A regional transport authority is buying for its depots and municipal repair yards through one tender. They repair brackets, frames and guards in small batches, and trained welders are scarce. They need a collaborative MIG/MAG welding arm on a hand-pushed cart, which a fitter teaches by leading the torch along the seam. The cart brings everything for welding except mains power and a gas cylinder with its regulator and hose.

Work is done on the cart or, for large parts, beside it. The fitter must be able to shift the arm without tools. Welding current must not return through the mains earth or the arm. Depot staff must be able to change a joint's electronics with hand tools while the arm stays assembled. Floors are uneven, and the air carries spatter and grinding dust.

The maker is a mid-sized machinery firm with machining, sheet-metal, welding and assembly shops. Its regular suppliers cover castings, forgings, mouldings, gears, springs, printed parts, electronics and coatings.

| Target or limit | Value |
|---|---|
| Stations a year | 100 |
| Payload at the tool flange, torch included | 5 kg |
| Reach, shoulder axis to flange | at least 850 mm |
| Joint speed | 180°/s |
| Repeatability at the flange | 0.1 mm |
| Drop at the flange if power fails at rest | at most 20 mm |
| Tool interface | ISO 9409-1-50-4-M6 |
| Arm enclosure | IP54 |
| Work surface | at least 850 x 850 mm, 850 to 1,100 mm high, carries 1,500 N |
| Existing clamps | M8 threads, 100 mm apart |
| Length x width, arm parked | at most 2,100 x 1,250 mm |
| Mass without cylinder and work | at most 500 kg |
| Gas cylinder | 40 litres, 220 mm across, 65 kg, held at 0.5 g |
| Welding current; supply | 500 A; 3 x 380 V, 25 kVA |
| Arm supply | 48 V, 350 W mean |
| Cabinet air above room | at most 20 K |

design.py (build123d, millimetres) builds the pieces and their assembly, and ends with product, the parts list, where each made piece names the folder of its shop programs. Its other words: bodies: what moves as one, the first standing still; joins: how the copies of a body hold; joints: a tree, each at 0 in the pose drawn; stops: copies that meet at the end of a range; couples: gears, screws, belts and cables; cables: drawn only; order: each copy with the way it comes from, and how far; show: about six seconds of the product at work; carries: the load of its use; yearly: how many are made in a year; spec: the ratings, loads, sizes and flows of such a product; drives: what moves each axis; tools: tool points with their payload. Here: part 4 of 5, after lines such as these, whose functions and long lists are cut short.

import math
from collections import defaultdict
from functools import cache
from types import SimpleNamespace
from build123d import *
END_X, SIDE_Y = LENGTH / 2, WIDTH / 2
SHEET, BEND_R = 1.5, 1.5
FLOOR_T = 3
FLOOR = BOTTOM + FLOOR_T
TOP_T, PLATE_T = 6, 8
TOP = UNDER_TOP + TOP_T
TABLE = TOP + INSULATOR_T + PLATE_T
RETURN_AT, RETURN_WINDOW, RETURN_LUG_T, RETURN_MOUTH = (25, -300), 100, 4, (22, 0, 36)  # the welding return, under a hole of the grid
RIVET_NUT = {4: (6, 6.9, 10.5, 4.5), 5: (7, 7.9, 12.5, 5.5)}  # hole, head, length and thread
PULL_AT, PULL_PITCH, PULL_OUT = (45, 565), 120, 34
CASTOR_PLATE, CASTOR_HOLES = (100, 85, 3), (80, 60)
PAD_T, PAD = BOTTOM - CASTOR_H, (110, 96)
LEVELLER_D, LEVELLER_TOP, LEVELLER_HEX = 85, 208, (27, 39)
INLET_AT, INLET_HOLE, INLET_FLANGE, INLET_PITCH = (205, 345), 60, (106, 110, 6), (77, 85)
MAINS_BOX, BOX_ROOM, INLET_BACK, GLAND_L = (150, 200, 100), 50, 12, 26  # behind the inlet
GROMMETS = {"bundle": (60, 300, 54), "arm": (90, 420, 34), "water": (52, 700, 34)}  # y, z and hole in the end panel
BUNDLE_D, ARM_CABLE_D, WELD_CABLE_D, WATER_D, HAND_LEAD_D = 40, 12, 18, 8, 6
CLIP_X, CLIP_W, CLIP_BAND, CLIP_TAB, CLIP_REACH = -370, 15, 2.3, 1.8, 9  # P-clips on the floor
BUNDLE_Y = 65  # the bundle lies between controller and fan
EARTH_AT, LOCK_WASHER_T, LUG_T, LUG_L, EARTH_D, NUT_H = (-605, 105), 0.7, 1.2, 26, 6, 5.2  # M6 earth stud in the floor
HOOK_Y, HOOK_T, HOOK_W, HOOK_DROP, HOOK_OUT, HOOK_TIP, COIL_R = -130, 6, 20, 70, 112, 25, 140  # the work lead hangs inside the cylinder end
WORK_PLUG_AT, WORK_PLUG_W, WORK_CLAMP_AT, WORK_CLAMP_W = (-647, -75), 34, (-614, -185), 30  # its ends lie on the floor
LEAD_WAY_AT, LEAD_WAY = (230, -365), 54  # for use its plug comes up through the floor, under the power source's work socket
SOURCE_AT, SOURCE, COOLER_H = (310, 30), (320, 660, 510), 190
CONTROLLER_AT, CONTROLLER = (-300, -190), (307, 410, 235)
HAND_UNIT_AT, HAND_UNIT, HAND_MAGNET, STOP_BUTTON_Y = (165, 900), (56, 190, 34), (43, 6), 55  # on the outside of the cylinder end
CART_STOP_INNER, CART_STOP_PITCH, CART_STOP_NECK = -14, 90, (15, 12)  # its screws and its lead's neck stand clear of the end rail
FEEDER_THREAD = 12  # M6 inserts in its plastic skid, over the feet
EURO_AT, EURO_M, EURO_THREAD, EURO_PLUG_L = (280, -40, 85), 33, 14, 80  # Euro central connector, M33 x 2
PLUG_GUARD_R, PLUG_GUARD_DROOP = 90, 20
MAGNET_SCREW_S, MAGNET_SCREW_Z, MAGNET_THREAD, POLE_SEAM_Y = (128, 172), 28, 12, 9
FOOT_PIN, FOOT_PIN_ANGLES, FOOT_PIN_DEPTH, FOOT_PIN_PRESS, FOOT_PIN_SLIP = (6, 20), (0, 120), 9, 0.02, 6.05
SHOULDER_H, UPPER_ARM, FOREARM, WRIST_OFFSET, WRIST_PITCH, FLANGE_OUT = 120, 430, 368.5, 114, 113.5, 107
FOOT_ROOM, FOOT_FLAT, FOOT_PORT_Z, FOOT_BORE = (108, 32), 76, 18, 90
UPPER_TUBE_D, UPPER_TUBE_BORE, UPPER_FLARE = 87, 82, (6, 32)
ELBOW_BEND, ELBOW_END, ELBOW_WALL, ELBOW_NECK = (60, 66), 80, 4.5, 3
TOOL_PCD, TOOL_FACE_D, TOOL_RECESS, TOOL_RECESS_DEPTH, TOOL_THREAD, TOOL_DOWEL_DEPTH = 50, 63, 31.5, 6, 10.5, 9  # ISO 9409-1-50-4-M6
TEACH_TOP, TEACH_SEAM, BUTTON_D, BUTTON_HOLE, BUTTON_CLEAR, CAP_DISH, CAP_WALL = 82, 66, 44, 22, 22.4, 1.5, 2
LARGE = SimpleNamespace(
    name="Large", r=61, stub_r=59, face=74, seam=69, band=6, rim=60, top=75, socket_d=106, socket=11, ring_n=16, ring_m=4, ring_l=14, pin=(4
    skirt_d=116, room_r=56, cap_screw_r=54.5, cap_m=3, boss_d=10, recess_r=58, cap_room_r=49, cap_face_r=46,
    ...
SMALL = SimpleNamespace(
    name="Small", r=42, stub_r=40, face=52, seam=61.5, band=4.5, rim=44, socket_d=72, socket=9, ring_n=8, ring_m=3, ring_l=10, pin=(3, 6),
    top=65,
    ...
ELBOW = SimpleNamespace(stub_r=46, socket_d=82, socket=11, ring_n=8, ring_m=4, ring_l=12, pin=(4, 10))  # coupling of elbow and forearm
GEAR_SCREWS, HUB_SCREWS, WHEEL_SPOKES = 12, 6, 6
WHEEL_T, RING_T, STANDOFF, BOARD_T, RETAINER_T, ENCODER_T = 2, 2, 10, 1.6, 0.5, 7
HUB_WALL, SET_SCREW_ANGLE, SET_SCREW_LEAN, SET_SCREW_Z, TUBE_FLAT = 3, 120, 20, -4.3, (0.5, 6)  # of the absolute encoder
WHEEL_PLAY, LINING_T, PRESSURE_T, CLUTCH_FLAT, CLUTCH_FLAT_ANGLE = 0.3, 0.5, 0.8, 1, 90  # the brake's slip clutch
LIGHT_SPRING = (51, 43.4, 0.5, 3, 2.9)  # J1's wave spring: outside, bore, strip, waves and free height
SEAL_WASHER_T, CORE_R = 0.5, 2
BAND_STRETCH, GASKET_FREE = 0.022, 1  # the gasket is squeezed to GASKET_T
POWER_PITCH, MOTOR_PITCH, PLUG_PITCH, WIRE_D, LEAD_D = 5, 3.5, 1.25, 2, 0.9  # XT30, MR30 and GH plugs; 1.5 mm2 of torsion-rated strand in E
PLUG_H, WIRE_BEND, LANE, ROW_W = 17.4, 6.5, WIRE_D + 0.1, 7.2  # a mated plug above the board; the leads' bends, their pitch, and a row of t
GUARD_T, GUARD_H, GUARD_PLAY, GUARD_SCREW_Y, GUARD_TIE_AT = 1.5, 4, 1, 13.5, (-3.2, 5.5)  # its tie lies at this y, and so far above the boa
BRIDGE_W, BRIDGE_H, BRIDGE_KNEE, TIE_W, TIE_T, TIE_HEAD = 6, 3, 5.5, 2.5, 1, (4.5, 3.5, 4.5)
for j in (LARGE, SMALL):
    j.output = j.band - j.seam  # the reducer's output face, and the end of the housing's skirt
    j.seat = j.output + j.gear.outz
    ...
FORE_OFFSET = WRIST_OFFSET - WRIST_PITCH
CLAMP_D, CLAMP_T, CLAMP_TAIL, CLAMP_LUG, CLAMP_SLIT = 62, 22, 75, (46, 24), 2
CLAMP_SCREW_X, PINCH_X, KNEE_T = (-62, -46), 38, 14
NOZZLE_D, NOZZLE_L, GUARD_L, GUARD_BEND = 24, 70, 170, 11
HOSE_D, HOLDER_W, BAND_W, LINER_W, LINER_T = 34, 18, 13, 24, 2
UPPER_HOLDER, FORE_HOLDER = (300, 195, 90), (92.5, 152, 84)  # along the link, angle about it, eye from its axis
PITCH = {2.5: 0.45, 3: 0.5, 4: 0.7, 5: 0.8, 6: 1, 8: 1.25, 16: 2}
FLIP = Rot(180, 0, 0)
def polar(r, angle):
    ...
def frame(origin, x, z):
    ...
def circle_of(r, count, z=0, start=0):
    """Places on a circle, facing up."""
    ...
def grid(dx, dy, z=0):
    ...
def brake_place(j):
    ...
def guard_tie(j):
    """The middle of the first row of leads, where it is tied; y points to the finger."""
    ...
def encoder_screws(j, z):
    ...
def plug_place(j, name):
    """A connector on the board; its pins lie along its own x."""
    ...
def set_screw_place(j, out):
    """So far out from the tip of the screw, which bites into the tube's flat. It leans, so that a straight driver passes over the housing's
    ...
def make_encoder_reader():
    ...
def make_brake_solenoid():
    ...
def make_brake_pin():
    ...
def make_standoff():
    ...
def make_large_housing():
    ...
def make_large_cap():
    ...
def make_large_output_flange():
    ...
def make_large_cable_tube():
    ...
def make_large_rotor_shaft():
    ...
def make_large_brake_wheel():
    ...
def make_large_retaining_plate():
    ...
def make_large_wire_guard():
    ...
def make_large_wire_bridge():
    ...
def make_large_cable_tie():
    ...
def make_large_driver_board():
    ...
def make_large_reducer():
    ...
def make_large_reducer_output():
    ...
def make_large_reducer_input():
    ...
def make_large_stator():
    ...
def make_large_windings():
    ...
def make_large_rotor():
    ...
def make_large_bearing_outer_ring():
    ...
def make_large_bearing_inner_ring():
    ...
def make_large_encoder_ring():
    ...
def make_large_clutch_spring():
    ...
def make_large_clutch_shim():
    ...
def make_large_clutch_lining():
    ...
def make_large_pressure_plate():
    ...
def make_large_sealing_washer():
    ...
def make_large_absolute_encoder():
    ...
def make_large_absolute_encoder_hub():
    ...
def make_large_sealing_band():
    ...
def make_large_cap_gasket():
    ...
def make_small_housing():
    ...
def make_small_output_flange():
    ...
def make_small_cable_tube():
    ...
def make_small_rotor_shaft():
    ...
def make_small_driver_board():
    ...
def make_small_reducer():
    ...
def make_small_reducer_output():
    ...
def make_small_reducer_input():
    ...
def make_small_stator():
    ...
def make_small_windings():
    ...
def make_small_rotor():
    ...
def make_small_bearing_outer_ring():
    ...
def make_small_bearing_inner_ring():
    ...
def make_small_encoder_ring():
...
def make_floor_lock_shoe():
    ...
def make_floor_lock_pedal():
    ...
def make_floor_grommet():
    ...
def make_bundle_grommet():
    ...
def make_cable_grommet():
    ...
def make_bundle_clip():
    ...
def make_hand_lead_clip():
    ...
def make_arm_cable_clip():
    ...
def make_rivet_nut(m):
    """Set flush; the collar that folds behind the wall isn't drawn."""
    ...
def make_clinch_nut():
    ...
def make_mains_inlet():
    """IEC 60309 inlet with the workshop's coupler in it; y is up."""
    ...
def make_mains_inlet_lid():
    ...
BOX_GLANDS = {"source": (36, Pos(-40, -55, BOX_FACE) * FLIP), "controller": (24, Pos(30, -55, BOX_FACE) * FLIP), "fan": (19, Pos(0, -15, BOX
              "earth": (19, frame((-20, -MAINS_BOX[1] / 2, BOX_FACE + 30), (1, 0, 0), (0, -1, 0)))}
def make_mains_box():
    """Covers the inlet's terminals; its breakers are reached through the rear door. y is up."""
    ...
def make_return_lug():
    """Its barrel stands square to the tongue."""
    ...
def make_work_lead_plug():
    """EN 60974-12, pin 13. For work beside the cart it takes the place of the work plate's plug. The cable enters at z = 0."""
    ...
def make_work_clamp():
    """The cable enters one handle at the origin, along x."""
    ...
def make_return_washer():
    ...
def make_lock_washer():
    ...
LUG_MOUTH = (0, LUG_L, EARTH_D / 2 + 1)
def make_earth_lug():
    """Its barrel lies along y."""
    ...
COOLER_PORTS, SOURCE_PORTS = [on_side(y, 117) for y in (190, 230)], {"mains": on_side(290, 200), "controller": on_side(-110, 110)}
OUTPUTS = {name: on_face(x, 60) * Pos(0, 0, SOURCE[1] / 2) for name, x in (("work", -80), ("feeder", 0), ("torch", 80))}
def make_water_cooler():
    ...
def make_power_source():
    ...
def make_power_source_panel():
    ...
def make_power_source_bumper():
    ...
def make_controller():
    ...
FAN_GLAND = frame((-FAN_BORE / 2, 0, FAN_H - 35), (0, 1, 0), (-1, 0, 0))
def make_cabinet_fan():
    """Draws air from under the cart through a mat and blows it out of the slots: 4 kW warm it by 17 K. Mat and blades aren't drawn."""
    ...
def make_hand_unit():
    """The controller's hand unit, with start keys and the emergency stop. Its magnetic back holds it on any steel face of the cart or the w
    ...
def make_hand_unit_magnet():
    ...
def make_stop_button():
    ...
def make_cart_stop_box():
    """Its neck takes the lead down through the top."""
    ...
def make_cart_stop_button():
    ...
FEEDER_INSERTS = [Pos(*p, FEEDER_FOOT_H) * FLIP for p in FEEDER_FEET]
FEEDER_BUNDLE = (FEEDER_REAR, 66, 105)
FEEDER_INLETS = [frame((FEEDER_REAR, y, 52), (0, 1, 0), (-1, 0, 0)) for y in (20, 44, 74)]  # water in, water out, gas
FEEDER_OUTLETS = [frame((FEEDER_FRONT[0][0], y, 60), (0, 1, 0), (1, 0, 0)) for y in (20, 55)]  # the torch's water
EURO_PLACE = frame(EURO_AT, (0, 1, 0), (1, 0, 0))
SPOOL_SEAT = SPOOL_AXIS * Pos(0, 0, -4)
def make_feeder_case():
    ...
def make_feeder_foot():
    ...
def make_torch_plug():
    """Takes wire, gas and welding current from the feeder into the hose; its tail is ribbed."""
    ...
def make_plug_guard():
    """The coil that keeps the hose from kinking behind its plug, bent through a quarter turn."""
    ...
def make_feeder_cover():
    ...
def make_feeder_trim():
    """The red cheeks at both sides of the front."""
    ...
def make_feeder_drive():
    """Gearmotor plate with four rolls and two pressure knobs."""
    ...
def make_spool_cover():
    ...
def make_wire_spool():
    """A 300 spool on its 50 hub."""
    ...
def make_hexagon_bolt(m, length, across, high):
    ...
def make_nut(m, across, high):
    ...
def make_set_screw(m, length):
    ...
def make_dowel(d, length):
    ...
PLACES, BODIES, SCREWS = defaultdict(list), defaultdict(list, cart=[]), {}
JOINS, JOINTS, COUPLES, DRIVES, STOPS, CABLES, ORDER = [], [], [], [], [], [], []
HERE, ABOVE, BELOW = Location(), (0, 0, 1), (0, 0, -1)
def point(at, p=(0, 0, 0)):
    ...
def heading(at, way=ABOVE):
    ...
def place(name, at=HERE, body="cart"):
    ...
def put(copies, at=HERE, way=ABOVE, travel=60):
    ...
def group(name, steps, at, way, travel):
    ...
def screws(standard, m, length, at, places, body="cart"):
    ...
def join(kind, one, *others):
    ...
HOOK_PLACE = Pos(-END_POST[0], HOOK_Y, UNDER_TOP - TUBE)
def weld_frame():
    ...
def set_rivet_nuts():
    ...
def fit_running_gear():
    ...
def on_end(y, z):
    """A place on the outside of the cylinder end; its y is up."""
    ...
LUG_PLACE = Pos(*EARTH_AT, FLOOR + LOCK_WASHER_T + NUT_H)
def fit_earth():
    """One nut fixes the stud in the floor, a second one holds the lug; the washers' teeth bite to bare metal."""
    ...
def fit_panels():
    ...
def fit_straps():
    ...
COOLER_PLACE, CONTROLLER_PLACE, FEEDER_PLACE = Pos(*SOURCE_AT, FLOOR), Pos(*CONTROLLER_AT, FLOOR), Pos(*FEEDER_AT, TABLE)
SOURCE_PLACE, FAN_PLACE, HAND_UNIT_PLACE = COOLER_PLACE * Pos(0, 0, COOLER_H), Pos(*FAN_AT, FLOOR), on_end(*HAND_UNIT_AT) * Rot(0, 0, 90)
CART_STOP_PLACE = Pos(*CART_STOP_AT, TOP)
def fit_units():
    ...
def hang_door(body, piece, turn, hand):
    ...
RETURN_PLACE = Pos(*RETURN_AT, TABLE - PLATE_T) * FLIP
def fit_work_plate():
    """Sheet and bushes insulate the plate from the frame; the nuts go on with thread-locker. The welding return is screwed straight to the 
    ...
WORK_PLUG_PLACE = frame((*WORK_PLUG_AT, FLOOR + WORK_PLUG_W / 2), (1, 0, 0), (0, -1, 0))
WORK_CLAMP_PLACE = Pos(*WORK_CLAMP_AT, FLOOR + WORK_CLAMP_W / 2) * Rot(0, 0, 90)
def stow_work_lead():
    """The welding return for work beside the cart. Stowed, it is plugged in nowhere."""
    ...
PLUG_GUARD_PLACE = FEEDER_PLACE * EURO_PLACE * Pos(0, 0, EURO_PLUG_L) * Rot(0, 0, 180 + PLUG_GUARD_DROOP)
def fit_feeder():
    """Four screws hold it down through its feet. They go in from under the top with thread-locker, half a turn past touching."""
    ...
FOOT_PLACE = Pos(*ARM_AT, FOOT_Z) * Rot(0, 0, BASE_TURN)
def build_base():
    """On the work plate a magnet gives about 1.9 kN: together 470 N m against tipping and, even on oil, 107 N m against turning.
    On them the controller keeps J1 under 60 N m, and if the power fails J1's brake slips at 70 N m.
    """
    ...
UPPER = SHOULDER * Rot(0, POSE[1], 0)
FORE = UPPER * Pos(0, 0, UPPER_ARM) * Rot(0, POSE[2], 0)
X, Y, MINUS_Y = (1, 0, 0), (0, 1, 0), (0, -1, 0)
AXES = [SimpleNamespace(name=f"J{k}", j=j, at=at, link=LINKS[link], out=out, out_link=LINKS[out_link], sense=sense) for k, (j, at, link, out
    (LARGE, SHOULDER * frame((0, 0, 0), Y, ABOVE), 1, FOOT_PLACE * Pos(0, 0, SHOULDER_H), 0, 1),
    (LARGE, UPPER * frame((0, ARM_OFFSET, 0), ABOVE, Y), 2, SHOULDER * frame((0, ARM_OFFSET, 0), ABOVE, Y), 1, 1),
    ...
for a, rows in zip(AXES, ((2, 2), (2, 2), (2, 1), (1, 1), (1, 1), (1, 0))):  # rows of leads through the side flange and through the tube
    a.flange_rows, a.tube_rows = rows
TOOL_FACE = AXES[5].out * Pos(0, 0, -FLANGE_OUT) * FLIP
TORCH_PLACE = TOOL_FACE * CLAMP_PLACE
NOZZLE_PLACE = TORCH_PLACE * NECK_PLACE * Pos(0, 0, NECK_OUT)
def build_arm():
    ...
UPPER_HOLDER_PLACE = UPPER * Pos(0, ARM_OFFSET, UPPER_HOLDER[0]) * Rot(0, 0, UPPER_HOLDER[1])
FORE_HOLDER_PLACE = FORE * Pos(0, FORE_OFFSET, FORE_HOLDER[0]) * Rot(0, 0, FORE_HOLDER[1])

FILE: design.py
def fit_torch():
    dowel = place("Dowel", TOOL_FACE * TOOL_DOWEL * Pos(0, 0, -TOOL_DOWEL_DEPTH), "tool")
    join("press", dowel, "Tool flange-1")
    bracket = [put(place("Bracket disc", TOOL_FACE, "tool"), TOOL_FACE), put(place("Bracket arm", TOOL_FACE, "tool"), TOOL_FACE), *screws("ISO10642", 6, 25, TOOL_FACE, DISC_SUNK, "tool")]
    steps = [put(dowel, TOOL_FACE), *group("bracket", bracket, TOOL_FACE, ABOVE, 20), *screws("ISO4762", 6, 12, TOOL_FACE * Pos(0, 0, DISC_HEAD), TOOL_SCREWS, "tool")]
    clamp, body = place("Torch clamp", TORCH_PLACE, "tool"), place("Torch body", TORCH_PLACE, "tool")
    join("clamp", clamp, body)
    steps += [put(clamp, TORCH_PLACE), *screws("ISO4762", 5, 30, TORCH_PLACE, [Pos(x, 0, CLAMP_T / 2) for x in CLAMP_SCREW_X], "tool")]
    steps += [put([body, place("Hose guard", TORCH_PLACE, "tool")], TORCH_PLACE, BELOW, 60), put([place("Torch neck", TORCH_PLACE, "tool"), place("Torch nozzle", NOZZLE_PLACE, "tool")], TORCH_PLACE, ABOVE, 30)]
    steps += screws("ISO4762", 5, 20, TORCH_PLACE, [PINCH_PLACE], "tool")
    for name, at, link in (("Upper", UPPER_HOLDER_PLACE, "upper arm"), ("Forearm", FORE_HOLDER_PLACE, "forearm")):
        liner = place(f"{name} holder liner", at, link)
        join("clamp", liner, f"{name} tube-1")
        steps.append({"put": [liner, place(f"{name} hose holder", at, link)], "in_place": "opened"})
    return steps


ORDER += weld_frame() + set_rivet_nuts() + fit_running_gear() + fit_earth() + fit_panels() + fit_straps() + fit_units() + fit_work_plate() + stow_work_lead() + fit_feeder()
for door_spec in (("front left door", "Left door", 0, -1), ("front right door", "Window door", 0, 1), ("rear left door", "Left door", 180, -1), ("rear right door", "Right door", 180, 1)):
    ORDER += hang_door(*door_spec)
ORDER += build_base() + build_arm() + fit_torch()


# ---------------------------------------------------------------- cables

def stations(body, at, points):
    """Points with their headings, from a piece's coordinates."""
    return [[body, point(at, p), heading(at, way)] for p, way in points]


def backward(way):
    return [[body, p, [-v for v in d]] for body, p, d in way[::-1]]


def draped(body, points, first=None, last=None):
    """Points of a cable that hangs or lies freely; at each it heads from the one before to the one after."""
    ways = [Vector(b) - Vector(a) for a, b in zip([points[0], *points], [*points[1:], points[-1]])]
    ways[0], ways[-1] = Vector(first or ways[0]), Vector(last or ways[-1])
    return stations(body, HERE, zip(points, map(tuple, ways)))


def cable(d, finish, *ways):
    CABLES.append({"d": d, "finish": finish, "through": [p for way in ways for p in way]})


def pad(j, plug, pin=0, pitch=POWER_PITCH):
    return (plug_place(j, plug) * Pos(pin * pitch, 0, 0)).position

def hoop(j, start, end, row=0):
    """From a pad up through its plug, over, and down again above end."""
    way, z = (Vector(*end) - start).normalized(), j.board + BOARD_T + PLUG_H + row * LANE
    r, at = min(WIRE_BEND, (Vector(*end) - start).length / 2), lambda p, height: (p.X, p.Y, height)
    over = [start + way * r] + [Vector(*end) - way * r] * ((Vector(*end) - start).length > 2 * r + 1)
    return [(at(start, j.board + BOARD_T), ABOVE), (at(start, z), ABOVE), *[(at(p, z + r), tuple(way)) for p in over], ((*end, z), BELOW)]


def arc_to(start, end):
    """The end and heading of an arc that leaves start downward."""
    chord = (Vector(end) - Vector(start)).normalized()
    return tuple(end), tuple(Vector(ABOVE) - chord * (2 * chord.Z))


# 48 V, 0 V, the CAN pair and the control supply: each lead's plug, its place along the plug and across its row, and the row. Up to J3 the rail runs in two pairs.
CHAIN = [SimpleNamespace(finish=f"{colour} plastic", d=d, plug=plug, pin=pin, across=across, row=row) for colour, d, plug, pin, across, row in (
    ("red", WIRE_D, "power", (0.5, POWER_PITCH), -2.6, 0), ("black", WIRE_D, "power", (-0.5, POWER_PITCH), 2.6, 0),
    ("yellow", WIRE_D, "bus", (0.5, PLUG_PITCH), -0.5, 0), ("orange", LEAD_D, "bus", (-1, PLUG_PITCH), 1.05, 0),
    ("red", WIRE_D, "second power", (0.5, POWER_PITCH), -2.6, 1), ("black", WIRE_D, "second power", (-0.5, POWER_PITCH), 2.6, 1))]


def tube_way(a, wire):
    """From the board past the bridge's tie and through the cable tube to the output."""
    j, lane = a.j, (wire.across, -wire.row * LANE)
    return stations(a.link, a.at, hoop(j, pad(j, f"tube {wire.plug}", *wire.pin), lane, wire.row) + [((*lane, j.seat), BELOW)])


def flange_way(a, wire):
    """From the board past the guard's tie, down behind the guard, past the motor and out of the side flange."""
    j, tie, aside = a.j, guard_tie(a.j).position, wire.row * LANE
    tied, x, y = (tie.X + aside, tie.Y - wire.across), j.gear.body / 2 + 7.5 + aside, -wire.across
    behind, beside = (j.guard_x + GUARD_T + WIRE_D / 2 + aside, tied[1], j.wall + GUARD_H), (x, y, j.stack_top)
    down = [((*tied, tie.Z - TIE_W / 2), BELOW), (behind, BELOW), arc_to(behind, (Vector(behind) + Vector(beside)) / 2), (beside, BELOW)]
    out = [((x, y, aside + 7), BELOW), ((x + 7, y, aside), X), ((j.face + 8, y, aside), X)]
    return stations(a.link, a.at, hoop(j, pad(j, f"flange {wire.plug}", *wire.pin), tied, wire.row) + down + out)


def wire_arm():
    j1, j2, j3, j4, j5, j6 = AXES
    for wire in CHAIN:
        lead, y, aside = (wire.d, wire.finish), wire.across, wire.row * LANE
        z = FOOT_PORT_Z - aside
        cable(*lead, stations("cart", FOOT_PLACE, [((SOCKET_CLAMP[1] - FOOT_FLAT, y, z), X), ((-20, y, z), X), ((aside, y, FOOT_PORT_Z + 20), ABOVE)]), backward(tube_way(j1, wire)))
        cable(*lead, flange_way(j1, wire), backward(tube_way(j2, wire)))
        cable(*lead, flange_way(j2, wire), backward(flange_way(j3, wire)))
        if not wire.row:
            cable(*lead, tube_way(j3, wire), stations("forearm", FORE, [((y, ELBOW_BEND[0], 0), MINUS_Y), ((y, FORE_OFFSET, ELBOW_BEND[1]), ABOVE)]), backward(flange_way(j4, wire)))
            cable(*lead, tube_way(j4, wire), backward(flange_way(j5, wire)))
            cable(*lead, tube_way(j5, wire), backward(flange_way(j6, wire)))
    for a in AXES:
        j, d = a.j, WIRE_D if a.j is LARGE else 1.6
        for phase, finish in enumerate(("blue plastic", "yellow plastic", "red plastic")):
            behind = (j.guard_x + GUARD_T + d / 2, 2.4 + LANE * phase, j.wall)
            to_windings = [(behind, BELOW), arc_to(behind, (j.way_x + 1.6, behind[1], j.stack_top + j.motor.head))]
            cable(d, finish, stations(a.link, a.at, hoop(j, pad(j, "motor", phase - 1, MOTOR_PITCH), behind[:2]) + to_windings))
        brake = brake_place(j) * Pos(0, 5, 17.5) * Rot(0, 0, 90)
        encoder = Rot(0, 0, j.plugs["encoder"][1]) * Pos(j.encoder_d / 2, 0, j.retainer - 3)
        for plug, start, colours in (("brake", brake, ("red", "black")), ("encoder", encoder, ("red", "black", "white", "green", "blue"))):  # 12 V and return; 3.3 V, 0 V, clock, data, select
            for k, colour in enumerate(colours):
                pin = k - (len(colours) - 1) / 2
                end = pad(j, plug, pin, PLUG_PITCH)
                cable(LEAD_D, f"{colour} plastic", stations(a.link, a.at * start, [((0, pin * PLUG_PITCH, 0), X)]), stations(a.link, a.at, [((end.X, end.Y, j.board + BOARD_T), BELOW)]))
    link = [((-PLUG_PITCH, 0, 0), ABOVE), ((-3.6, 0, 11), ABOVE), ((-0.6, 0, 14), X), ((2.4, 0, 11), BELOW), ((0, 0, 0), BELOW)]
    cable(LEAD_D, "yellow plastic", stations(j6.link, j6.at * plug_place(SMALL, "tube bus") * Pos(2 * PLUG_PITCH, 0, SMALL.board + BOARD_T), link))  # closes the last board's 120 ohm across the bus
    for pin, colour in ((-3, "white"), (-2, "black"), (3, "red")):  # the teach button's contact, 0 V, and its light ring
        end = pad(SMALL, "tube bus", pin, PLUG_PITCH)
        cable(LEAD_D, f"{colour} plastic", stations(j6.link, j6.at, [((-pin * PLUG_PITCH, BUTTON_HOLE / 2, TEACH_TOP - 10), Y), ((end.X, end.Y, TEACH_TOP - 28), BELOW), ((end.X, end.Y, SMALL.board + BOARD_T), BELOW)]))


def leaving(at, out=GLAND_L):
    """A cable's first point, at the mouth of a gland or coupling."""
    return stations("cart", at, [((0, 0, out), ABOVE)])


def entering(at, out=GLAND_L):
    return backward(leaving(at, out))


def clipped(name):
    d, at = CLIPS[name]
    return stations("cart", Pos(at.position), [((x, 0, FLOOR + d / 2 + CLIP_BAND), X) for x in (-CLIP_W, CLIP_W)])


def dress_station():
    west, east, sleeve, rubber = (-1, 0, 0), X, "#1c1c1e fabric", "black rubber"
    through = lambda name, dy=0: stations("cart", HERE, [((x - END_X, GROMMETS[name][0] + dy, GROMMETS[name][1]), east) for x in (-10, 10)])
    gland = lambda name: leaving(on_end(*INLET_AT) * BOX_GLANDS[name][1])
    plug, lying, back, bundle_end = FEEDER_PLACE * EURO_PLACE, TABLE + HOSE_D / 2 + 1, CONTROLLER_AT[1] + CONTROLLER[1] / 2, (35, -260, 250)
    over_elbow = [((x, y, UPPER_ARM + z), (-z, 25, x)) for angle, y in ((75, 38), (125, 62), (172, 100)) for x, z in [polar(LARGE.r + HOSE_D / 2 + 1, angle)]]
    cable(HOSE_D, sleeve,
          stations("tool", TORCH_PLACE * GUARD_PLACE, [((0, 0, GUARD_L), ABOVE)]), draped("forearm", [(468, 440, 1270), (425, 365, 1400), (318, 292, 1525)], (0, 0.1, 1)),
          stations("forearm", FORE_HOLDER_PLACE, [((FORE_HOLDER[2], 0, z), BELOW) for z in (15, -15)]), stations("upper arm", UPPER, over_elbow),
          stations("upper arm", UPPER_HOLDER_PLACE, [((UPPER_HOLDER[2], 0, z), BELOW) for z in (15, -15)]),
          draped("cart", [(-40, 400, 1385), (-210, 380, 1322), (-480, 335, 1305), (-675, 305, 1300), (-770, 290, 1160), (-790, 270, 900), (-795, 180, 640), (-840, -20, 470), (-825, -215, 420), (-755, -390, 510), (-690, -470, 720),
                          (-610, -530, 900), (-530, -487, 1007), (-440, -370, 1012), (-400, -200, lying + 3), (-375, -40, lying), (-270, 35, lying)], (-1, 0, -0.7), (1, 0.1, 0)),
          stations("cart", HERE, [((-95, 25, lying), east)]), stations("cart", PLUG_GUARD_PLACE, [((PLUG_GUARD_R, 0, PLUG_GUARD_R), west)]))
    cable(BUNDLE_D, sleeve, draped("cart", [tuple(point(FEEDER_PLACE, FEEDER_BUNDLE)), (-785, 365, 990), (-850, 380, 790), (-945, 335, 520), (-965, 200, 355), (-865, 75, 280)], west, (1, -0.4, 0)),
          through("bundle"), clipped("Bundle clip"), draped("cart", [(-150, BUNDLE_Y, 195), (0, 10, 195), (35, -130, 205), bundle_end], east, (0, -1, 0.4)))
    for d, dx, name in ((WELD_CABLE_D, -7, "torch"), (8, 10, "feeder")):  # the bundle's two leads: welding current, and the feeder's supply and control
        socket = SOURCE_PLACE * OUTPUTS[name]
        x, y, z = point(socket)
        cable(d, rubber, draped("cart", [(bundle_end[0] + dx, *bundle_end[1:]), (120 + dx, dx - 385, 285 + dx), (x - 50, y - 115, z - 75)], (0, -1, 0.4), (1, 0, 1)), entering(socket))
    coil = [(-565 + x, -255 + y, TOP + 8 + 2.2 * k + 5 * math.sin(1.3 * k)) for k in range(2, 26) for x, y in [polar(135 + 12 * math.sin(0.9 * k), 30 - 60 * k)]]
    cable(ARM_CABLE_D, "dark grey rubber", leaving(FOOT_PLACE * FOOT_PORTS[0], 54),  # arm cable, its spare length in a coil; plugged in at both ends
          draped("cart", [(-90, 160, 1065), (-160, 125, TABLE + 20), (-240, 120, TABLE + 7), (-350, 110, TABLE + 9), (-440, 50, TOP + 9), (-460, -100, TOP + 7), (-455, -290, TOP + 8), *coil, (-640, -345, 1050), (-730, -200, 1020), (-765, 0, 985), (-775, 55, 900), (-770, 70, 760), (-770, 90, 480)]),
          through("arm"), draped("cart", [(-590, 105, 380), (-505, 150, 255)], (1, 0.3, -0.8), (1, 0.5, -1.2)), clipped("Arm cable clip"), draped("cart", [(-290, 160, 215), (-285, 110, 295), (-290, back, 320)], (0.4, -0.6, 1), MINUS_Y))
    for k, (dy, finish) in enumerate(((-5, "#3aa6c8 plastic"), (5, "#c85a5a plastic"))):  # cooling water: from the cooler to the feeder, and from the feeder into the torch's plug
        cable(WATER_D, finish, leaving(FEEDER_PLACE * FEEDER_INLETS[k]), draped("cart", [(-750, 230, 1020 + 2 * dy), (-790, 100, 1005 + dy), (-835 + 5 * dy, 30, 1045), (-852 + 4 * dy, -110, 980), (-840 + 3 * dy, -80, 800), (-795, 35 + 2 * dy, 712)], last=(1, 0.5, -0.4)),
              through("water", dy), draped("cart", [(-400, 180 + 4 * dy, 560), (0, 240 + 4 * dy, 310)], last=east), entering(COOLER_PLACE * COOLER_PORTS[k]))
        cable(WATER_D, finish, leaving(FEEDER_PLACE * FEEDER_OUTLETS[k]), entering(plug * frame((20, 0, 34 + 12 * k), (0, 1, 0), (1, 0, 0)), -2))
    for at, colour in zip(circle_of(18, 5), ("brown", "black", "grey", "blue", "green yellow")):  # from the inlet's terminals to the box's breakers and bars
        cable(EARTH_D, f"{colour} plastic", stations("cart", on_end(*INLET_AT) * at, [((0, 0, z), BELOW) for z in (-INLET_BACK, -SHEET - BOX_ROOM)]))
    cable(18, rubber, gland("source"), draped("cart", [(-420, 270, 300), (-100, 320, 430)]), entering(SOURCE_PLACE * SOURCE_PORTS["mains"]))
    cable(9, rubber, gland("controller"), draped("cart", [(-480, 170, 325), (-400, 110, 370), (-390, back, 375)], last=MINUS_Y))
    cable(EARTH_D, "green yellow plastic", gland("earth"), entering(LUG_PLACE * frame(LUG_MOUTH, X, Y), 0))
    cable(8, rubber, draped("cart", [(CONTROLLER_AT[0] + CONTROLLER[0] / 2, -100, 350), (0, -90, 410)], east), entering(SOURCE_PLACE * SOURCE_PORTS["controller"]))  # arc start, stop and set values
    cable(8, rubber, stations("cart", SOURCE_PLACE, [((0, SOURCE[1] / 2, 45), Y), ((0, SOURCE[1] / 2 + 45, 0), BELOW), ((0, SOURCE[1] / 2, -45), MINUS_Y)]))  # the cooler's supply
    cable(7, rubber, gland("fan"), draped("cart", [(-440, 215, 300), (-340, 255, 250)]), entering(FAN_PLACE * FAN_GLAND))
    spare = [(-565 + x, -255 + y, TOP + 4 + 1.3 * k) for k in range(30) for x, y in [polar(100 + 6 * math.sin(1.1 * k), 90 - 60 * k)]]
    cable(HAND_LEAD_D, rubber, draped("cart", [(-240, back, 300), (-240, 70, 280), (-270, 125, 200)], Y, (-1, 0.4, -0.7)), backward(clipped("Hand lead clip")),  # the hand unit's lead, its spare length inside the coil
          draped("cart", [(-505, 120, 255), (-590, 88, 380)], (-1, -0.3, 1.2), (-1, -0.3, 0.8)), backward(through("arm", -9.5)),
          draped("cart", [(-755, 72, 480), (-755, 50, 760), (-758, 38, 900), (-745, 20, 975), (-700, -30, TOP + 8), (-650, -120, TOP + 3.5), *spare, (-640, -130, 1058), (-700, -30, 1030), (-727, 35, 965), (-727, 42, 920)]),
          stations("cart", HAND_UNIT_PLACE, [((0, -HAND_UNIT[1] / 2, HAND_UNIT[2] / 2), Y)]))
    cable(HAND_LEAD_D, rubber, leaving(CART_STOP_PLACE * CART_STOP_WAY * FLIP, CART_STOP_NECK[1]),  # the cart's own emergency stop, over the power source to the controller
          draped("cart", [(590, -245, 895), (470, -240, 882), (310, -230, 880), (165, -220, 884), (70, -215, 800), (0, -205, 600), (-50, -200, 430), (CONTROLLER_AT[0] + CONTROLLER[0] / 2, -200, 350)], last=west))
    cable(WELD_CABLE_D, rubber, leaving(SOURCE_PLACE * OUTPUTS["work"]), draped("cart", [(170, -390, 450), (60, -330, 650)], (-1, 0, 0.8)), entering(RETURN_PLACE * Pos(*RETURN_MOUTH), 0))  # welding return
    turns = [((HOOK_W + 5 * k, y, z + WELD_CABLE_D / 2 - HOOK_DROP - COIL_R), (3, -z, y)) for k in range(19) for y, z in [polar(COIL_R, 90 * k)]]
    cable(WELD_CABLE_D, rubber, leaving(WORK_PLUG_PLACE * FLIP, 0), stations("cart", HERE, [((WORK_PLUG_AT[0], HOOK_Y + COIL_R, FLOOR + 100), ABOVE)]), stations("cart", HOOK_PLACE, turns),  # the work lead, 5 m of 95 mm2
          stations("cart", HERE, [((WORK_CLAMP_AT[0], HOOK_Y - COIL_R, FLOOR + 100), BELOW)]), stations("cart", WORK_CLAMP_PLACE, [((0, 0, 0), X)]))


wire_arm()
dress_station()


# ---------------------------------------------------------------- pieces

def made(material, finish, *names):
    return {name: {"folder": name.lower().replace(" ", "_"), "material": material, "finish": finish} for name in names}


def bought(name, material, finish, grams, threads=(), **more):
    return {"bought": name, "material": material, "finish": finish, "grams": grams, **({"threads": list(threads)} if threads else {}), **more}


def thread(places, d, depth, male=False, pitch=None):
    return [{"male": male, "d": d, "pitch": pitch or PITCH[d], "from": point(at), "to": point(at, (0, 0, -depth))} for at in places]


BLACK, RED, WHITE, GREY = "#1a1d1e paint", "#c8141e paint", "#e4e5e2 paint", "#b4b6ba paint"
FEEDER, TORCH = "MIG/MAG feeder unit 24 V, four rolls, gas valve", "water-cooled MIG torch 500 A with hose package"
SOURCE_NAME, MAGNET_NAME, LOCK_NAME = "MIG/MAG inverter power source 500 A, 3 x 380 V, input capped at 23.4 kVA, power factor 0.95", "switchable magnet 2.5 kN with latching lever", "floor lock for 155 castors"
CASTOR_NAME, HINGE_NAME = "swivel castor, top plate 100 x 85, 125 x 37 nylon, 200 kg", "surface hinge 55 x 54, zinc die casting"
SOLENOID_NAME, HAND_UNIT_NAME = "brake solenoid 12 V 2 W with spring-returned latching pin, stroke 3.5", "hand unit with two-channel emergency stop, 6 m lead and a neodymium pot magnet in its back"
HOLDER_NAME, SPRING_NAME = "worm-drive hose clip {}, band 0.7, with liner and cable eye", "split wave spring washer {} x {} x {}, {} waves, free height {}"
SPOOL_NAME, EURO_NAME = "covered holder M16 with a 300 spool of filler metal, 15 kg", "Euro central connector with union nut M33 x 2 and kink guard"
CART_STOP_NAME = "two-channel emergency stop in a surface box 68 x 68, 1.5 m lead"
INLET_NAME, CONNECTOR_NAME = "mains plug and socket IEC 60309, 63 A, 400 V, five poles", "keyed circular connector M20 with cable clamps, 2 x 25 A and 3 x 2 A, IP67"


def joint_pieces(j):
    g, m, n, large = j.gear, j.motor, j.name, j is LARGE
    bearing, encoder = "thin section deep groove ball bearing {} x {} x {}, clearance C4".format(*j.bearing), f"absolute hollow-shaft encoder, bore {j.tube_d}, 19 bit, 3.3 V"
    return {
        **made("aluminium A356", WHITE, f"{n} housing"), **made("aluminium 6061-T6", GREY, f"{n} cap"), **made("aluminium 7075-T6", "aluminium", f"{n} output flange", f"{n} rotor shaft"),
        **made("aluminium 6061-T6", "aluminium", f"{n} cable tube"), **made("stainless steel 304", "stainless steel", f"{n} brake wheel", f"{n} pressure plate"), **made("FR4", "green", f"{n} driver board"),
        **made("stainless spring steel 301", "stainless steel", f"{n} retaining plate"), **made("PA12", "white plastic", f"{n} wire guard", f"{n} wire bridge"),
        f"{n} reducer": bought(g.name, "alloy steel", "grey steel", g.grams[0]),
        f"{n} reducer output": bought(g.name, "bearing steel", "bright steel", g.grams[1], thread(circle_of(g.opcd / 2, GEAR_SCREWS, g.outz), g.m, 1.5 * g.m)),
        f"{n} reducer input": bought(g.name, "alloy steel", "bright steel", g.grams[2], thread([at * FLIP for at in circle_of(g.ipcd / 2, HUB_SCREWS, g.outz + 1 - g.l)], 3, 4.5)),
        f"{n} stator": bought(m.name, "laminated silicon steel", "steel", m.grams[0]), f"{n} windings": bought(m.name, "copper, potted", "copper", m.grams[1]),
        f"{n} rotor": bought(m.name, "steel ring with neodymium magnets", "nickel", m.grams[2]),
        f"{n} bearing outer ring": bought(bearing, "bearing steel", "ground steel", 30 if large else 16), f"{n} bearing inner ring": bought(bearing, "bearing steel", "ground steel", 22 if large else 12),
        f"{n} encoder ring": bought(f"magnet ring {j.ring_d} on a steel carrier, bore {j.ring_bore} H7, with incremental and commutation tracks on its face", "steel with ferrite", "black plastic", 26 if large else 17),
        f"{n} clutch spring": bought(SPRING_NAME.format(*j.spring), "spring steel", "blackened steel", 1.9 if large else 0.9, flexible=True),
        f"{n} clutch shim": bought("shim ring {} x {}, picked from 0.1 to 0.6 thick".format(*j.spring), "spring steel", "bright steel", 0.9 if large else 0.5),
        f"{n} cable tie": bought(f"cable tie {TIE_W} x {100 if large else 80}", "PA6", "black plastic", 0.2, flexible=True),
        f"{n} clutch lining": bought(f"friction washer {j.lining_d} x {j.clutch_d + WHEEL_PLAY:g} x {LINING_T}, dry, friction 0.35", "aramid and phenolic resin", "#6b5a48 plastic", 0.5 if large else 0.3),
        f"{n} sealing washer": bought(f"sealing washer M{j.cap_m}, {SEAL_WASHER_T} thick", "soft aluminium", "aluminium", 0.02),
        f"{n} absolute encoder": bought(encoder, "aluminium", "black anodised", 20 if large else 12, thread(encoder_screws(j, 0), 2.5, 5)), f"{n} absolute encoder hub": bought(encoder, "stainless steel", "steel", 8 if large else 5, thread([set_screw_place(j, HUB_WALL + 0.3)], 3, HUB_WALL)),
        f"{n} sealing band": bought(f"sealing band {j.socket_d} x {2 * j.stub_r + 2}", "rubber NBR", "#6f7276 rubber", 17 if large else 6),
        f"{n} cap gasket": bought(f"flat gasket {2 * j.recess_r:g} x {2 * j.r} x {GASKET_FREE}", "rubber NBR", "#6f7276 rubber", 1)}


PIECES = {
    **made("mild steel S235", BLACK, "Floor", "Top", "Door post", "End post", "Side rail", "Catch rail", "Cross rail", "End rail", "Bearer", "Castor pad", "Lock pad", "Cylinder tray", "Cradle", "Lead hook"),
    **made("steel DC01", BLACK, "Handle end panel", "Cylinder end panel", "Left door", "Right door", "Window door"), **made("steel DC01", RED, "Left corner panel", "Right corner panel"),
    **made("mild steel S235", "blackened steel", "Work plate"), **made("phenolic laminate", "black plastic", "Insulating sheet"), **made("PC", "clear", "Window pane"),
    **made("aluminium 5052-H32", "aluminium", "Base cheek"), **made("aluminium 6061-T6", "aluminium", "Base disc", "Tool flange", "Bracket disc", "Bracket arm", "Torch clamp"), **made("phenolic laminate", "#b9b48a plastic", "Insulating pad"),
    **made("aluminium 6061-T6", WHITE, "Foot", "Upper tube", "Forearm tube", "Teach cap"), **made("aluminium A356", WHITE, "Elbow"), **joint_pieces(LARGE), **joint_pieces(SMALL),
    "Encoder reader": bought("magnetic incremental encoder read head, ABZ, with the commutation angle by SPI, 3.3 V", "epoxy", "black plastic", 1),
    "Light clutch spring": bought(SPRING_NAME.format(*LIGHT_SPRING), "spring steel", "blackened steel", 2.1, flexible=True),
    "Brake solenoid": bought(SOLENOID_NAME, "zinc steel", "#2a4a9a plastic", 12), "Brake pin": bought(SOLENOID_NAME, "hardened steel", "steel", 1.4),
    "Standoff": bought("hexagon standoff M3 x 10 + 6, 5.5 across flats", "brass", "brass", 2.2, thread([HERE], 3, 6, True) + thread([Pos(0, 0, STANDOFF)], 3, 7)),
    "Teach button": bought("teach button with light ring 3.3 V 20 mA and common return, M22", "PC", "#9aa3ad plastic", 14, thread([HERE], BUTTON_HOLE, 14, True, 1)),
    "Teach button nut": bought("panel nut M22 x 1, 25 across flats", "brass", "nickel", 4, thread([FLIP], BUTTON_HOLE, 3, pitch=1)),
    "Base socket": bought(CONNECTOR_NAME, "nickel-plated brass", "nickel", 45, thread([HERE], PORT_M, 14, True, PORT_PITCH)), "Base plug": bought(CONNECTOR_NAME, "PA6", "black plastic", 40),
    "Port cover": bought("vented screw plug M20 x 1.5", "PA6", "grey plastic", 10, thread([HERE], PORT_M, 12, True, PORT_PITCH)), "Dowel": {"bought": "ISO2338 6x16"},
    **{"Coupling pin {}x{}".format(*j.pin): {"bought": "ISO2338 {}x{}".format(*j.pin), "finish": "steel"} for j in (LARGE, SMALL)},
    "Torch body": bought(TORCH, "PA6-GF30 over brass", "black plastic", 480), "Torch neck": bought(TORCH, "stainless steel over copper", "chrome", 260),
    "Torch nozzle": bought(TORCH, "copper", "#7a6458 metal", 90), "Hose guard": bought(TORCH, "spring steel", "#8a8d90 metal", 160),
    **{f"{name} hose holder": bought(HOLDER_NAME.format(d), "stainless steel", "stainless steel", 70, flexible=True) for name, d in (("Upper", UPPER_TUBE_D), ("Forearm", 2 * ELBOW.stub_r))},
    **{f"{name} holder liner": bought(HOLDER_NAME.format(d), "rubber EPDM", "black rubber", 17) for name, d in (("Upper", UPPER_TUBE_D), ("Forearm", 2 * ELBOW.stub_r))},
    "Cylinder strap": bought("lashing strap 20 x 1500 with cam buckle, 150 daN", "woven polyester fabric", "#1c1c1e fabric", 75, flexible=True),
    "Magnet": bought(MAGNET_NAME, "steel with neodymium magnets", "nickel", 1750, thread(MAGNET_SCREWS, 6, MAGNET_THREAD)), "Magnet top": bought(MAGNET_NAME, "aluminium", RED, 90), "Magnet lever": bought(MAGNET_NAME, "steel", "black plastic", 160),
    "Castor plate": bought(CASTOR_NAME, "zinc steel", "zinc steel", 304), "Castor fork": bought(CASTOR_NAME, "zinc steel", "dark grey paint", 430), "Castor wheel": bought(CASTOR_NAME, "PA6", "#e6e2d2 plastic", 305),
    "Levelling foot": bought("levelling foot M16 x 170, steel base 85, 800 kg", "zinc steel", "chrome", 1050, thread([Pos(0, 0, LEVELLER_TOP)], 16, LEVELLER_TOP - LEVELLER_HEX[1], True)),
    "Floor lock": bought(LOCK_NAME, "zinc steel", "zinc steel", 1100), "Floor lock shoe": bought(LOCK_NAME, "polyurethane", "#e06a1e plastic", 160), "Floor lock pedal": bought(LOCK_NAME, "PA6", "#e06a1e plastic", 70),
    "Hinge frame leaf": bought(HINGE_NAME, "zinc", BLACK, 58), "Hinge door leaf": bought(HINGE_NAME, "zinc", BLACK, 52),
    "Door pull": bought("bow handle 120 with brass inserts M6", "PA6-GF30", "black plastic", 62, thread([Pos(0, s * PULL_PITCH / 2) * FLIP for s in (-1, 1)], 6, 12)), "Door catch": bought("magnetic catch 48 x 14, 4 kg", "ABS with ferrite magnet", "black plastic", 20),
    **{f"{name} grommet": bought(f"rubber grommet {GROMMETS[key][2]} for 1.5 sheet", "rubber", "black rubber", 8) for name, key in (("Bundle", "bundle"), ("Cable", "arm"))},
    **{name: bought(f"lined steel cable clip {d} for an M6 screw", "zinc steel", "zinc steel", 4 + d / 2) for name, (d, _) in CLIPS.items()},
    **{f"Rivet nut M{m}": bought(f"blind rivet nut M{m}, reduced head, sheet 0.5-3, steel", "zinc steel", "zinc steel", grams, thread([Pos(0, 0, RIVET_NUT[m][3] - RIVET_NUT[m][2])], m, RIVET_NUT[m][3])) for m, grams in ((4, 1.1), (5, 1.6))},
    "Mains box": bought("distribution box IP54 with breakers C40 three-pole and C10, earth bar, glands and M5 inserts", "ABS", "light grey plastic", 1400, thread(grid(*INLET_PITCH, -SHEET), 5, 10)),
    "Torch plug": bought(EURO_NAME, "PA6-GF30 over brass", "black plastic", 220, thread([HERE], EURO_M, EURO_THREAD - 2, pitch=2)), "Plug guard": bought(EURO_NAME, "spring steel", "#8a8d90 metal", 130),
    "Work lead plug": bought("welding cable plug EN 60974-12, pin 13, for 95 mm2", "PA6 over brass", "black plastic", 210), "Work clamp": bought("welding work clamp 500 A", "zinc steel with copper jaws", "zinc steel", 520),
    "Floor grommet": bought(f"rubber grommet {LEAD_WAY} for {FLOOR_T} sheet", "rubber", "black rubber", 9), "Plate washer": {"bought": "ISO7089 M8", "finish": "blackened steel"},
    "Insulating bush": bought("insulating shoulder bush M8, 9.8 x 16, flange 16 x 2", "glass epoxy", "#b9b48a plastic", 1.2), "Foot washer": bought("small plain washer ISO 7092, 8.4 x 15 x 1.6", "steel", "zinc steel", 1.5),
    "Foot pin": bought("insulating dowel pin 6 r6 x 20", "zirconia ceramic", "white plastic", 3.4),
    "Return lug": bought("right-angle cable lug M8 for 95 mm2", "tinned copper", "nickel", 70), "Return washer": bought("serrated lock washer DIN 6798 A 8.4", "spring steel", "zinc steel", 0.7),
    "Mains inlet": bought(INLET_NAME, "PA6", "#b9bec6 plastic", 900), "Mains inlet lid": bought(INLET_NAME, "PA6", "#d0404a plastic", 50),
    "Power source": bought(SOURCE_NAME, "steel", "#2b2e30 paint", 54000), "Power source panel": bought(SOURCE_NAME, "PC", "light grey plastic", 400), "Power source bumper": bought(SOURCE_NAME, "ABS", "#c8141e plastic", 100),
    "Water cooler": bought("torch water cooler 1.5 kW, fed by the power source", "steel", "#2b2e30 paint", 15000, thread(unit_screws(SOURCE, COOLER_H), 6, 10)),
    "Controller": bought("robot controller 230 V with two-channel safety relay, 48 V supply with a 600 J buffer, 25 A electronic fuse, 1 A control supply, soft start and 52 V brake chopper with its 2.2 ohm resistor", "steel", "light grey paint", 14000),
    "Cabinet fan": bought("filter fan, cut-out 292, 230 V 100 W, 700 m3/h, with finger guard", "steel", "dark grey paint", 3600),
    "Hand unit": bought(HAND_UNIT_NAME, "ABS", "dark grey plastic", 260), "Hand unit magnet": bought(HAND_UNIT_NAME, "steel with neodymium magnets", "black plastic", 30), "Stop button": bought(HAND_UNIT_NAME, "PC", "red plastic", 30),
    "Cart stop box": bought(CART_STOP_NAME, "PC", "yellow plastic", 210), "Cart stop button": bought(CART_STOP_NAME, "PC", "red plastic", 30),
    "Feeder case": bought(FEEDER, "steel and ABS", "#2b2c2e paint", 6500, thread([SPOOL_SEAT], 16, 24) + thread(FEEDER_INSERTS, 6, FEEDER_THREAD) + thread([EURO_PLACE], EURO_M, EURO_THREAD, True, 2)), "Feeder cover": bought(FEEDER, "steel", RED, 1800), "Feeder trim": bought(FEEDER, "ABS", "#c8141e plastic", 300),
    "Feeder drive": bought(FEEDER, "aluminium and hardened steel", "aluminium", 2600), "Spool cover": bought(SPOOL_NAME, "PP on a steel axle", "#242527 plastic", 1200, thread([Pos(0, 0, -4)], 16, 20, True)),
    "Feeder foot": bought(FEEDER, "rubber NBR", "black rubber", 8), "Wire spool": bought(SPOOL_NAME, "copper-coated steel wire", "copper", 15000),
    **{name: {"bought": "{} M{}x{}".format(*size), "finish": "steel" if size[:2] in (("ISO7380", 6), ("ISO10642", 3), ("ISO10642", 4)) else "blackened steel"} for name, size in SCREWS.items()},
    "Earth stud": {"bought": "ISO4017 M6x20"}, "Nut M6": {"bought": "ISO4032 M6"},
    "Lock washer": bought("serrated lock washer DIN 6798 A 6.4", "spring steel", "zinc steel", 0.4), "Earth lug": bought("ring terminal M6 for 16 mm2, DIN 46234", "tinned copper", "nickel", 3),
    "Hexagon bolt M8x16": {"bought": "ISO4017 M8x16"}, "Set screw": {"bought": "ISO4026 M3x3"}, "Clinch nut": {"bought": "CLINCH M6"}, "Lock nut M5": {"bought": "ISO7040 M5"}, "Nut M8": {"bought": "ISO4032 M8", "finish": "blackened steel"},
    "Thin nut M8": {"bought": "ISO4035 M8", "finish": "blackened steel"}, "Lock nut M16": {"bought": "ISO4035 M16", "finish": "blackened steel"}}
PIECES["Work plate"]["threads"] = thread(PLATE_THREADS, 8, PLATE_T)
PIECES["Top"]["threads"] = thread(CART_STOP_THREADS, 5, TOP_T)
PIECES["Castor pad"]["threads"] = thread(grid(*CASTOR_HOLES, PAD_T / 2), 8, PAD_T) + thread([Pos(*PAD_FOOT, PAD_T / 2)], 16, PAD_T)

SEAM = [(-52.2, 9.2, -21.4, -17, 87.4, 33.6), (-62.6, 4.6, -18.5, -11, 87, 46.5), (-72.8, 2.5, -18.4, -4.5, 85.1, 59.9), (-82, 2.9, -20.6, 0.8, 81.8, 72.6), (-90.1, 5.1, -23.9, 4.3, 77.7, 84.1)]
APPROACH, RETREAT, HOME = (-54, -12, -28, 5, 90, 27), (-94, -8, -40, 30, 80, 84), (0,) * 6


def move(angles, seconds, **more):
    return {"move": {a.name: angle for a, angle in zip(AXES, angles)}, "seconds": seconds, **more}


SHOW = [move(APPROACH, 1.2), move(SEAM[0], 0.6), *[move(angles, 0.7, steady=True) for angles in SEAM[1:]], move(RETREAT, 0.5), move(HOME, 1.3)]

if __name__ == "__main__":
    assembly = Compound(children=[
        *[at * make_floor() for at in PLACES["Floor"]],  # Floor
        *[at * make_top() for at in PLACES["Top"]],  # Top
        *[at * make_door_post() for at in PLACES["Door post"]],  # Door post
        *[at * make_end_post() for at in PLACES["End post"]],  # End post
        *[at * make_clinch_nut() for at in PLACES["Clinch nut"]],  # Clinch nut
        *[at * make_cross_rail() for at in PLACES["Cross rail"]],  # Cross rail
        *[at * make_end_rail() for at in PLACES["End rail"]],  # End rail
        *[at * make_side_rail() for at in PLACES["Side rail"]],  # Side rail
        *[at * make_bearer() for at in PLACES["Bearer"]],  # Bearer
        *[at * make_catch_rail() for at in PLACES["Catch rail"]],  # Catch rail
        *[at * make_castor_pad() for at in PLACES["Castor pad"]],  # Castor pad
        *[at * make_lock_pad() for at in PLACES["Lock pad"]],  # Lock pad
        *[at * make_cylinder_tray() for at in PLACES["Cylinder tray"]],  # Cylinder tray
        *[at * make_handle_end_panel() for at in PLACES["Handle end panel"]],  # Handle end panel
        *[at * make_cylinder_end_panel() for at in PLACES["Cylinder end panel"]],  # Cylinder end panel
        *[at * make_cradle() for at in PLACES["Cradle"]],  # Cradle
        *[at * make_lead_hook() for at in PLACES["Lead hook"]],  # Lead hook
        *[at * make_cylinder_strap() for at in PLACES["Cylinder strap"]],  # Cylinder strap
        *[at * make_rivet_nut(5) for at in PLACES["Rivet nut M5"]],  # Rivet nut M5
        *[at * make_rivet_nut(4) for at in PLACES["Rivet nut M4"]],  # Rivet nut M4
        *[at * make_castor_plate() for at in PLACES["Castor plate"]],  # Castor plate
        *[at * make_castor_fork() for at in PLACES["Castor fork"]],  # Castor fork
        *[at * make_castor_wheel() for at in PLACES["Castor wheel"]],  # Castor wheel
        *[at * make_hexagon_bolt(8, 16, 13, 5.3) for at in PLACES["Hexagon bolt M8x16"]],  # Hexagon bolt M8x16
        *[at * make_levelling_foot() for at in PLACES["Levelling foot"]],  # Levelling foot
        *[at * make_nut(16, 24, 8) for at in PLACES["Lock nut M16"]],  # Lock nut M16
        *[at * make_floor_lock() for at in PLACES["Floor lock"]],  # Floor lock
        *[at * make_floor_lock_shoe() for at in PLACES["Floor lock shoe"]],  # Floor lock shoe
        *[at * make_floor_lock_pedal() for at in PLACES["Floor lock pedal"]],  # Floor lock pedal
        *[at * make_hexagon_bolt(6, 20, 10, 4) for at in PLACES["Earth stud"]],  # Earth stud
        *[at * make_lock_washer() for at in PLACES["Lock washer"]],  # Lock washer
        *[at * make_nut(6, 10, NUT_H) for at in PLACES["Nut M6"]],  # Nut M6
        *[at * make_earth_lug() for at in PLACES["Earth lug"]],  # Earth lug
        *[at * make_left_corner_panel() for at in PLACES["Left corner panel"]],  # Left corner panel
        *[at * make_right_corner_panel() for at in PLACES["Right corner panel"]],  # Right corner panel
        *[at * make_bundle_grommet() for at in PLACES["Bundle grommet"]],  # Bundle grommet
        *[at * make_cable_grommet() for at in PLACES["Cable grommet"]],  # Cable grommet
        *[at * make_mains_box() for at in PLACES["Mains box"]],  # Mains box
        *[at * make_mains_inlet() for at in PLACES["Mains inlet"]],  # Mains inlet

        *[at * make_mains_inlet_lid() for at in PLACES["Mains inlet lid"]],  # Mains inlet lid
        *[at * make_water_cooler() for at in PLACES["Water cooler"]],  # Water cooler
        *[at * make_power_source_bumper() for at in PLACES["Power source bumper"]],  # Power source bumper
        *[at * make_power_source() for at in PLACES["Power source"]],  # Power source
        *[at * make_power_source_panel() for at in PLACES["Power source panel"]],  # Power source panel
        *[at * make_bundle_clip() for at in PLACES["Bundle clip"]],  # Bundle clip
        *[at * make_hand_lead_clip() for at in PLACES["Hand lead clip"]],  # Hand lead clip
        *[at * make_arm_cable_clip() for at in PLACES["Arm cable clip"]],  # Arm cable clip
        *[at * make_controller() for at in PLACES["Controller"]],  # Controller
        *[at * make_cabinet_fan() for at in PLACES["Cabinet fan"]],  # Cabinet fan
        *[at * make_hand_unit() for at in PLACES["Hand unit"]],  # Hand unit
        *[at * make_hand_unit_magnet() for at in PLACES["Hand unit magnet"]],  # Hand unit magnet
        *[at * make_stop_button() for at in PLACES["Stop button"]],  # Stop button
        *[at * make_cart_stop_box() for at in PLACES["Cart stop box"]],  # Cart stop box
        *[at * make_cart_stop_button() for at in PLACES["Cart stop button"]],  # Cart stop button
        *[at * make_insulating_sheet() for at in PLACES["Insulating sheet"]],  # Insulating sheet
        *[at * make_work_plate() for at in PLACES["Work plate"]],  # Work plate
        *[at * make_plate_washer() for at in PLACES["Plate washer"]],  # Plate washer
        *[at * make_nut(8, 13, 6.8) for at in PLACES["Nut M8"]],  # Nut M8
        *[at * make_nut(8, 13, 4) for at in PLACES["Thin nut M8"]],  # Thin nut M8
        *[at * make_return_lug() for at in PLACES["Return lug"]],  # Return lug
        *[at * make_return_washer() for at in PLACES["Return washer"]],  # Return washer
        *[at * make_floor_grommet() for at in PLACES["Floor grommet"]],  # Floor grommet
        *[at * make_work_lead_plug() for at in PLACES["Work lead plug"]],  # Work lead plug
        *[at * make_work_clamp() for at in PLACES["Work clamp"]],  # Work clamp
        *[at * make_door_catch() for at in PLACES["Door catch"]],  # Door catch
        *[at * make_left_door() for at in PLACES["Left door"]],  # Left door
        *[at * make_door_pull() for at in PLACES["Door pull"]],  # Door pull
        *[at * make_hinge_frame_leaf() for at in PLACES["Hinge frame leaf"]],  # Hinge frame leaf
        *[at * make_hinge_door_leaf() for at in PLACES["Hinge door leaf"]],  # Hinge door leaf
        *[at * make_nut(5, 8, 6.2) for at in PLACES["Lock nut M5"]],  # Lock nut M5
        *[at * make_window_door() for at in PLACES["Window door"]],  # Window door
        *[at * make_window_pane() for at in PLACES["Window pane"]],  # Window pane
        *[at * make_right_door() for at in PLACES["Right door"]],  # Right door
        *[at * make_feeder_case() for at in PLACES["Feeder case"]],  # Feeder case
        *[at * make_feeder_cover() for at in PLACES["Feeder cover"]],  # Feeder cover
        *[at * make_feeder_trim() for at in PLACES["Feeder trim"]],  # Feeder trim
        *[at * make_feeder_drive() for at in PLACES["Feeder drive"]],  # Feeder drive
        *[at * make_feeder_foot() for at in PLACES["Feeder foot"]],  # Feeder foot
        *[at * make_spool_cover() for at in PLACES["Spool cover"]],  # Spool cover
        *[at * make_wire_spool() for at in PLACES["Wire spool"]],  # Wire spool
        *[at * make_torch_plug() for at in PLACES["Torch plug"]],  # Torch plug
        *[at * make_plug_guard() for at in PLACES["Plug guard"]],  # Plug guard
        *[at * make_magnet() for at in PLACES["Magnet"]],  # Magnet
        *[at * make_magnet_top() for at in PLACES["Magnet top"]],  # Magnet top
        *[at * make_magnet_lever() for at in PLACES["Magnet lever"]],  # Magnet lever
        *[at * make_base_cheek() for at in PLACES["Base cheek"]],  # Base cheek
        *[at * make_insulating_pad() for at in PLACES["Insulating pad"]],  # Insulating pad
        *[at * make_base_disc() for at in PLACES["Base disc"]],  # Base disc
        *[at * make_insulating_bush() for at in PLACES["Insulating bush"]],  # Insulating bush
        *[at * make_foot_washer() for at in PLACES["Foot washer"]],  # Foot washer
        *[at * make_dowel(FOOT_PIN[0] + FOOT_PIN_PRESS, FOOT_PIN[1]) for at in PLACES["Foot pin"]],  # Foot pin
        *[at * make_foot() for at in PLACES["Foot"]],  # Foot
        *[at * make_dowel(*LARGE.pin) for at in PLACES["Coupling pin 4x10"]],  # Coupling pin 4x10
        *[at * make_dowel(*SMALL.pin) for at in PLACES["Coupling pin 3x6"]],  # Coupling pin 3x6
        *[at * make_base_socket() for at in PLACES["Base socket"]],  # Base socket
        *[at * make_base_plug() for at in PLACES["Base plug"]],  # Base plug
        *[at * make_port_cover() for at in PLACES["Port cover"]],  # Port cover
        *[at * make_large_housing() for at in PLACES["Large housing"]],  # Large housing
        *[at * make_large_stator() for at in PLACES["Large stator"]],  # Large stator
        *[at * make_large_rotor() for at in PLACES["Large rotor"]],  # Large rotor
        *[at * make_large_rotor_shaft() for at in PLACES["Large rotor shaft"]],  # Large rotor shaft
        *[at * make_large_reducer() for at in PLACES["Large reducer"]],  # Large reducer
        *[at * make_large_reducer_output() for at in PLACES["Large reducer output"]],  # Large reducer output
        *[at * make_large_reducer_input() for at in PLACES["Large reducer input"]],  # Large reducer input
        *[at * make_large_bearing_outer_ring() for at in PLACES["Large bearing outer ring"]],  # Large bearing outer ring
        *[at * make_large_bearing_inner_ring() for at in PLACES["Large bearing inner ring"]],  # Large bearing inner ring
        *[at * make_large_output_flange() for at in PLACES["Large output flange"]],  # Large output flange
        *[at * make_large_cable_tube() for at in PLACES["Large cable tube"]],  # Large cable tube
        *[at * make_large_driver_board() for at in PLACES["Large driver board"]],  # Large driver board
        *[at * make_large_encoder_ring() for at in PLACES["Large encoder ring"]],  # Large encoder ring
        *[at * make_encoder_reader() for at in PLACES["Encoder reader"]],  # Encoder reader
        *[at * make_large_absolute_encoder() for at in PLACES["Large absolute encoder"]],  # Large absolute encoder
        *[at * make_large_absolute_encoder_hub() for at in PLACES["Large absolute encoder hub"]],  # Large absolute encoder hub
        *[at * make_brake_solenoid() for at in PLACES["Brake solenoid"]],  # Brake solenoid
        *[at * make_brake_pin() for at in PLACES["Brake pin"]],  # Brake pin
        *[at * make_large_windings() for at in PLACES["Large windings"]],  # Large windings
        *[at * make_large_clutch_shim() for at in PLACES["Large clutch shim"]],  # Large clutch shim
        *[at * make_large_clutch_spring() for at in PLACES["Large clutch spring"]],  # Large clutch spring
        *[at * make_light_clutch_spring() for at in PLACES["Light clutch spring"]],  # Light clutch spring
        *[at * make_large_pressure_plate() for at in PLACES["Large pressure plate"]],  # Large pressure plate
        *[at * make_large_clutch_lining() for at in PLACES["Large clutch lining"]],  # Large clutch lining
        *[at * make_large_brake_wheel() for at in PLACES["Large brake wheel"]],  # Large brake wheel
        *[at * make_standoff() for at in PLACES["Standoff"]],  # Standoff
        *[at * make_set_screw(3, 3) for at in PLACES["Set screw"]],  # Set screw
        *[at * make_large_retaining_plate() for at in PLACES["Large retaining plate"]],  # Large retaining plate
        *[at * make_large_wire_guard() for at in PLACES["Large wire guard"]],  # Large wire guard
        *[at * make_large_wire_bridge() for at in PLACES["Large wire bridge"]],  # Large wire bridge
        *[at * make_large_cable_tie() for at in PLACES["Large cable tie"]],  # Large cable tie
        *[at * make_large_cap_gasket() for at in PLACES["Large cap gasket"]],  # Large cap gasket
        *[at * make_large_cap() for at in PLACES["Large cap"]],  # Large cap
        *[at * make_large_sealing_washer() for at in PLACES["Large sealing washer"]],  # Large sealing washer
        *[at * make_large_sealing_band() for at in PLACES["Large sealing band"]],  # Large sealing band
        *[at * make_upper_tube() for at in PLACES["Upper tube"]],  # Upper tube
        *[at * make_elbow() for at in PLACES["Elbow"]],  # Elbow
        *[at * make_forearm_tube() for at in PLACES["Forearm tube"]],  # Forearm tube
        *[at * make_small_sealing_band() for at in PLACES["Small sealing band"]],  # Small sealing band
        *[at * make_small_housing() for at in PLACES["Small housing"]],  # Small housing
        *[at * make_small_stator() for at in PLACES["Small stator"]],  # Small stator
        *[at * make_small_rotor() for at in PLACES["Small rotor"]],  # Small rotor
        *[at * make_small_rotor_shaft() for at in PLACES["Small rotor shaft"]],  # Small rotor shaft
        *[at * make_small_reducer() for at in PLACES["Small reducer"]],  # Small reducer
        *[at * make_small_reducer_output() for at in PLACES["Small reducer output"]],  # Small reducer output
        *[at * make_small_reducer_input() for at in PLACES["Small reducer input"]],  # Small reducer input
        *[at * make_small_bearing_outer_ring() for at in PLACES["Small bearing outer ring"]],  # Small bearing outer ring
        *[at * make_small_bearing_inner_ring() for at in PLACES["Small bearing inner ring"]],  # Small bearing inner ring
        *[at * make_small_output_flange() for at in PLACES["Small output flange"]],  # Small output flange
        *[at * make_small_cable_tube() for at in PLACES["Small cable tube"]],  # Small cable tube
        *[at * make_small_driver_board() for at in PLACES["Small driver board"]],  # Small driver board
        *[at * make_small_encoder_ring() for at in PLACES["Small encoder ring"]],  # Small encoder ring
        *[at * make_small_absolute_encoder() for at in PLACES["Small absolute encoder"]],  # Small absolute encoder
        *[at * make_small_absolute_encoder_hub() for at in PLACES["Small absolute encoder hub"]],  # Small absolute encoder hub
        *[at * make_small_windings() for at in PLACES["Small windings"]],  # Small windings
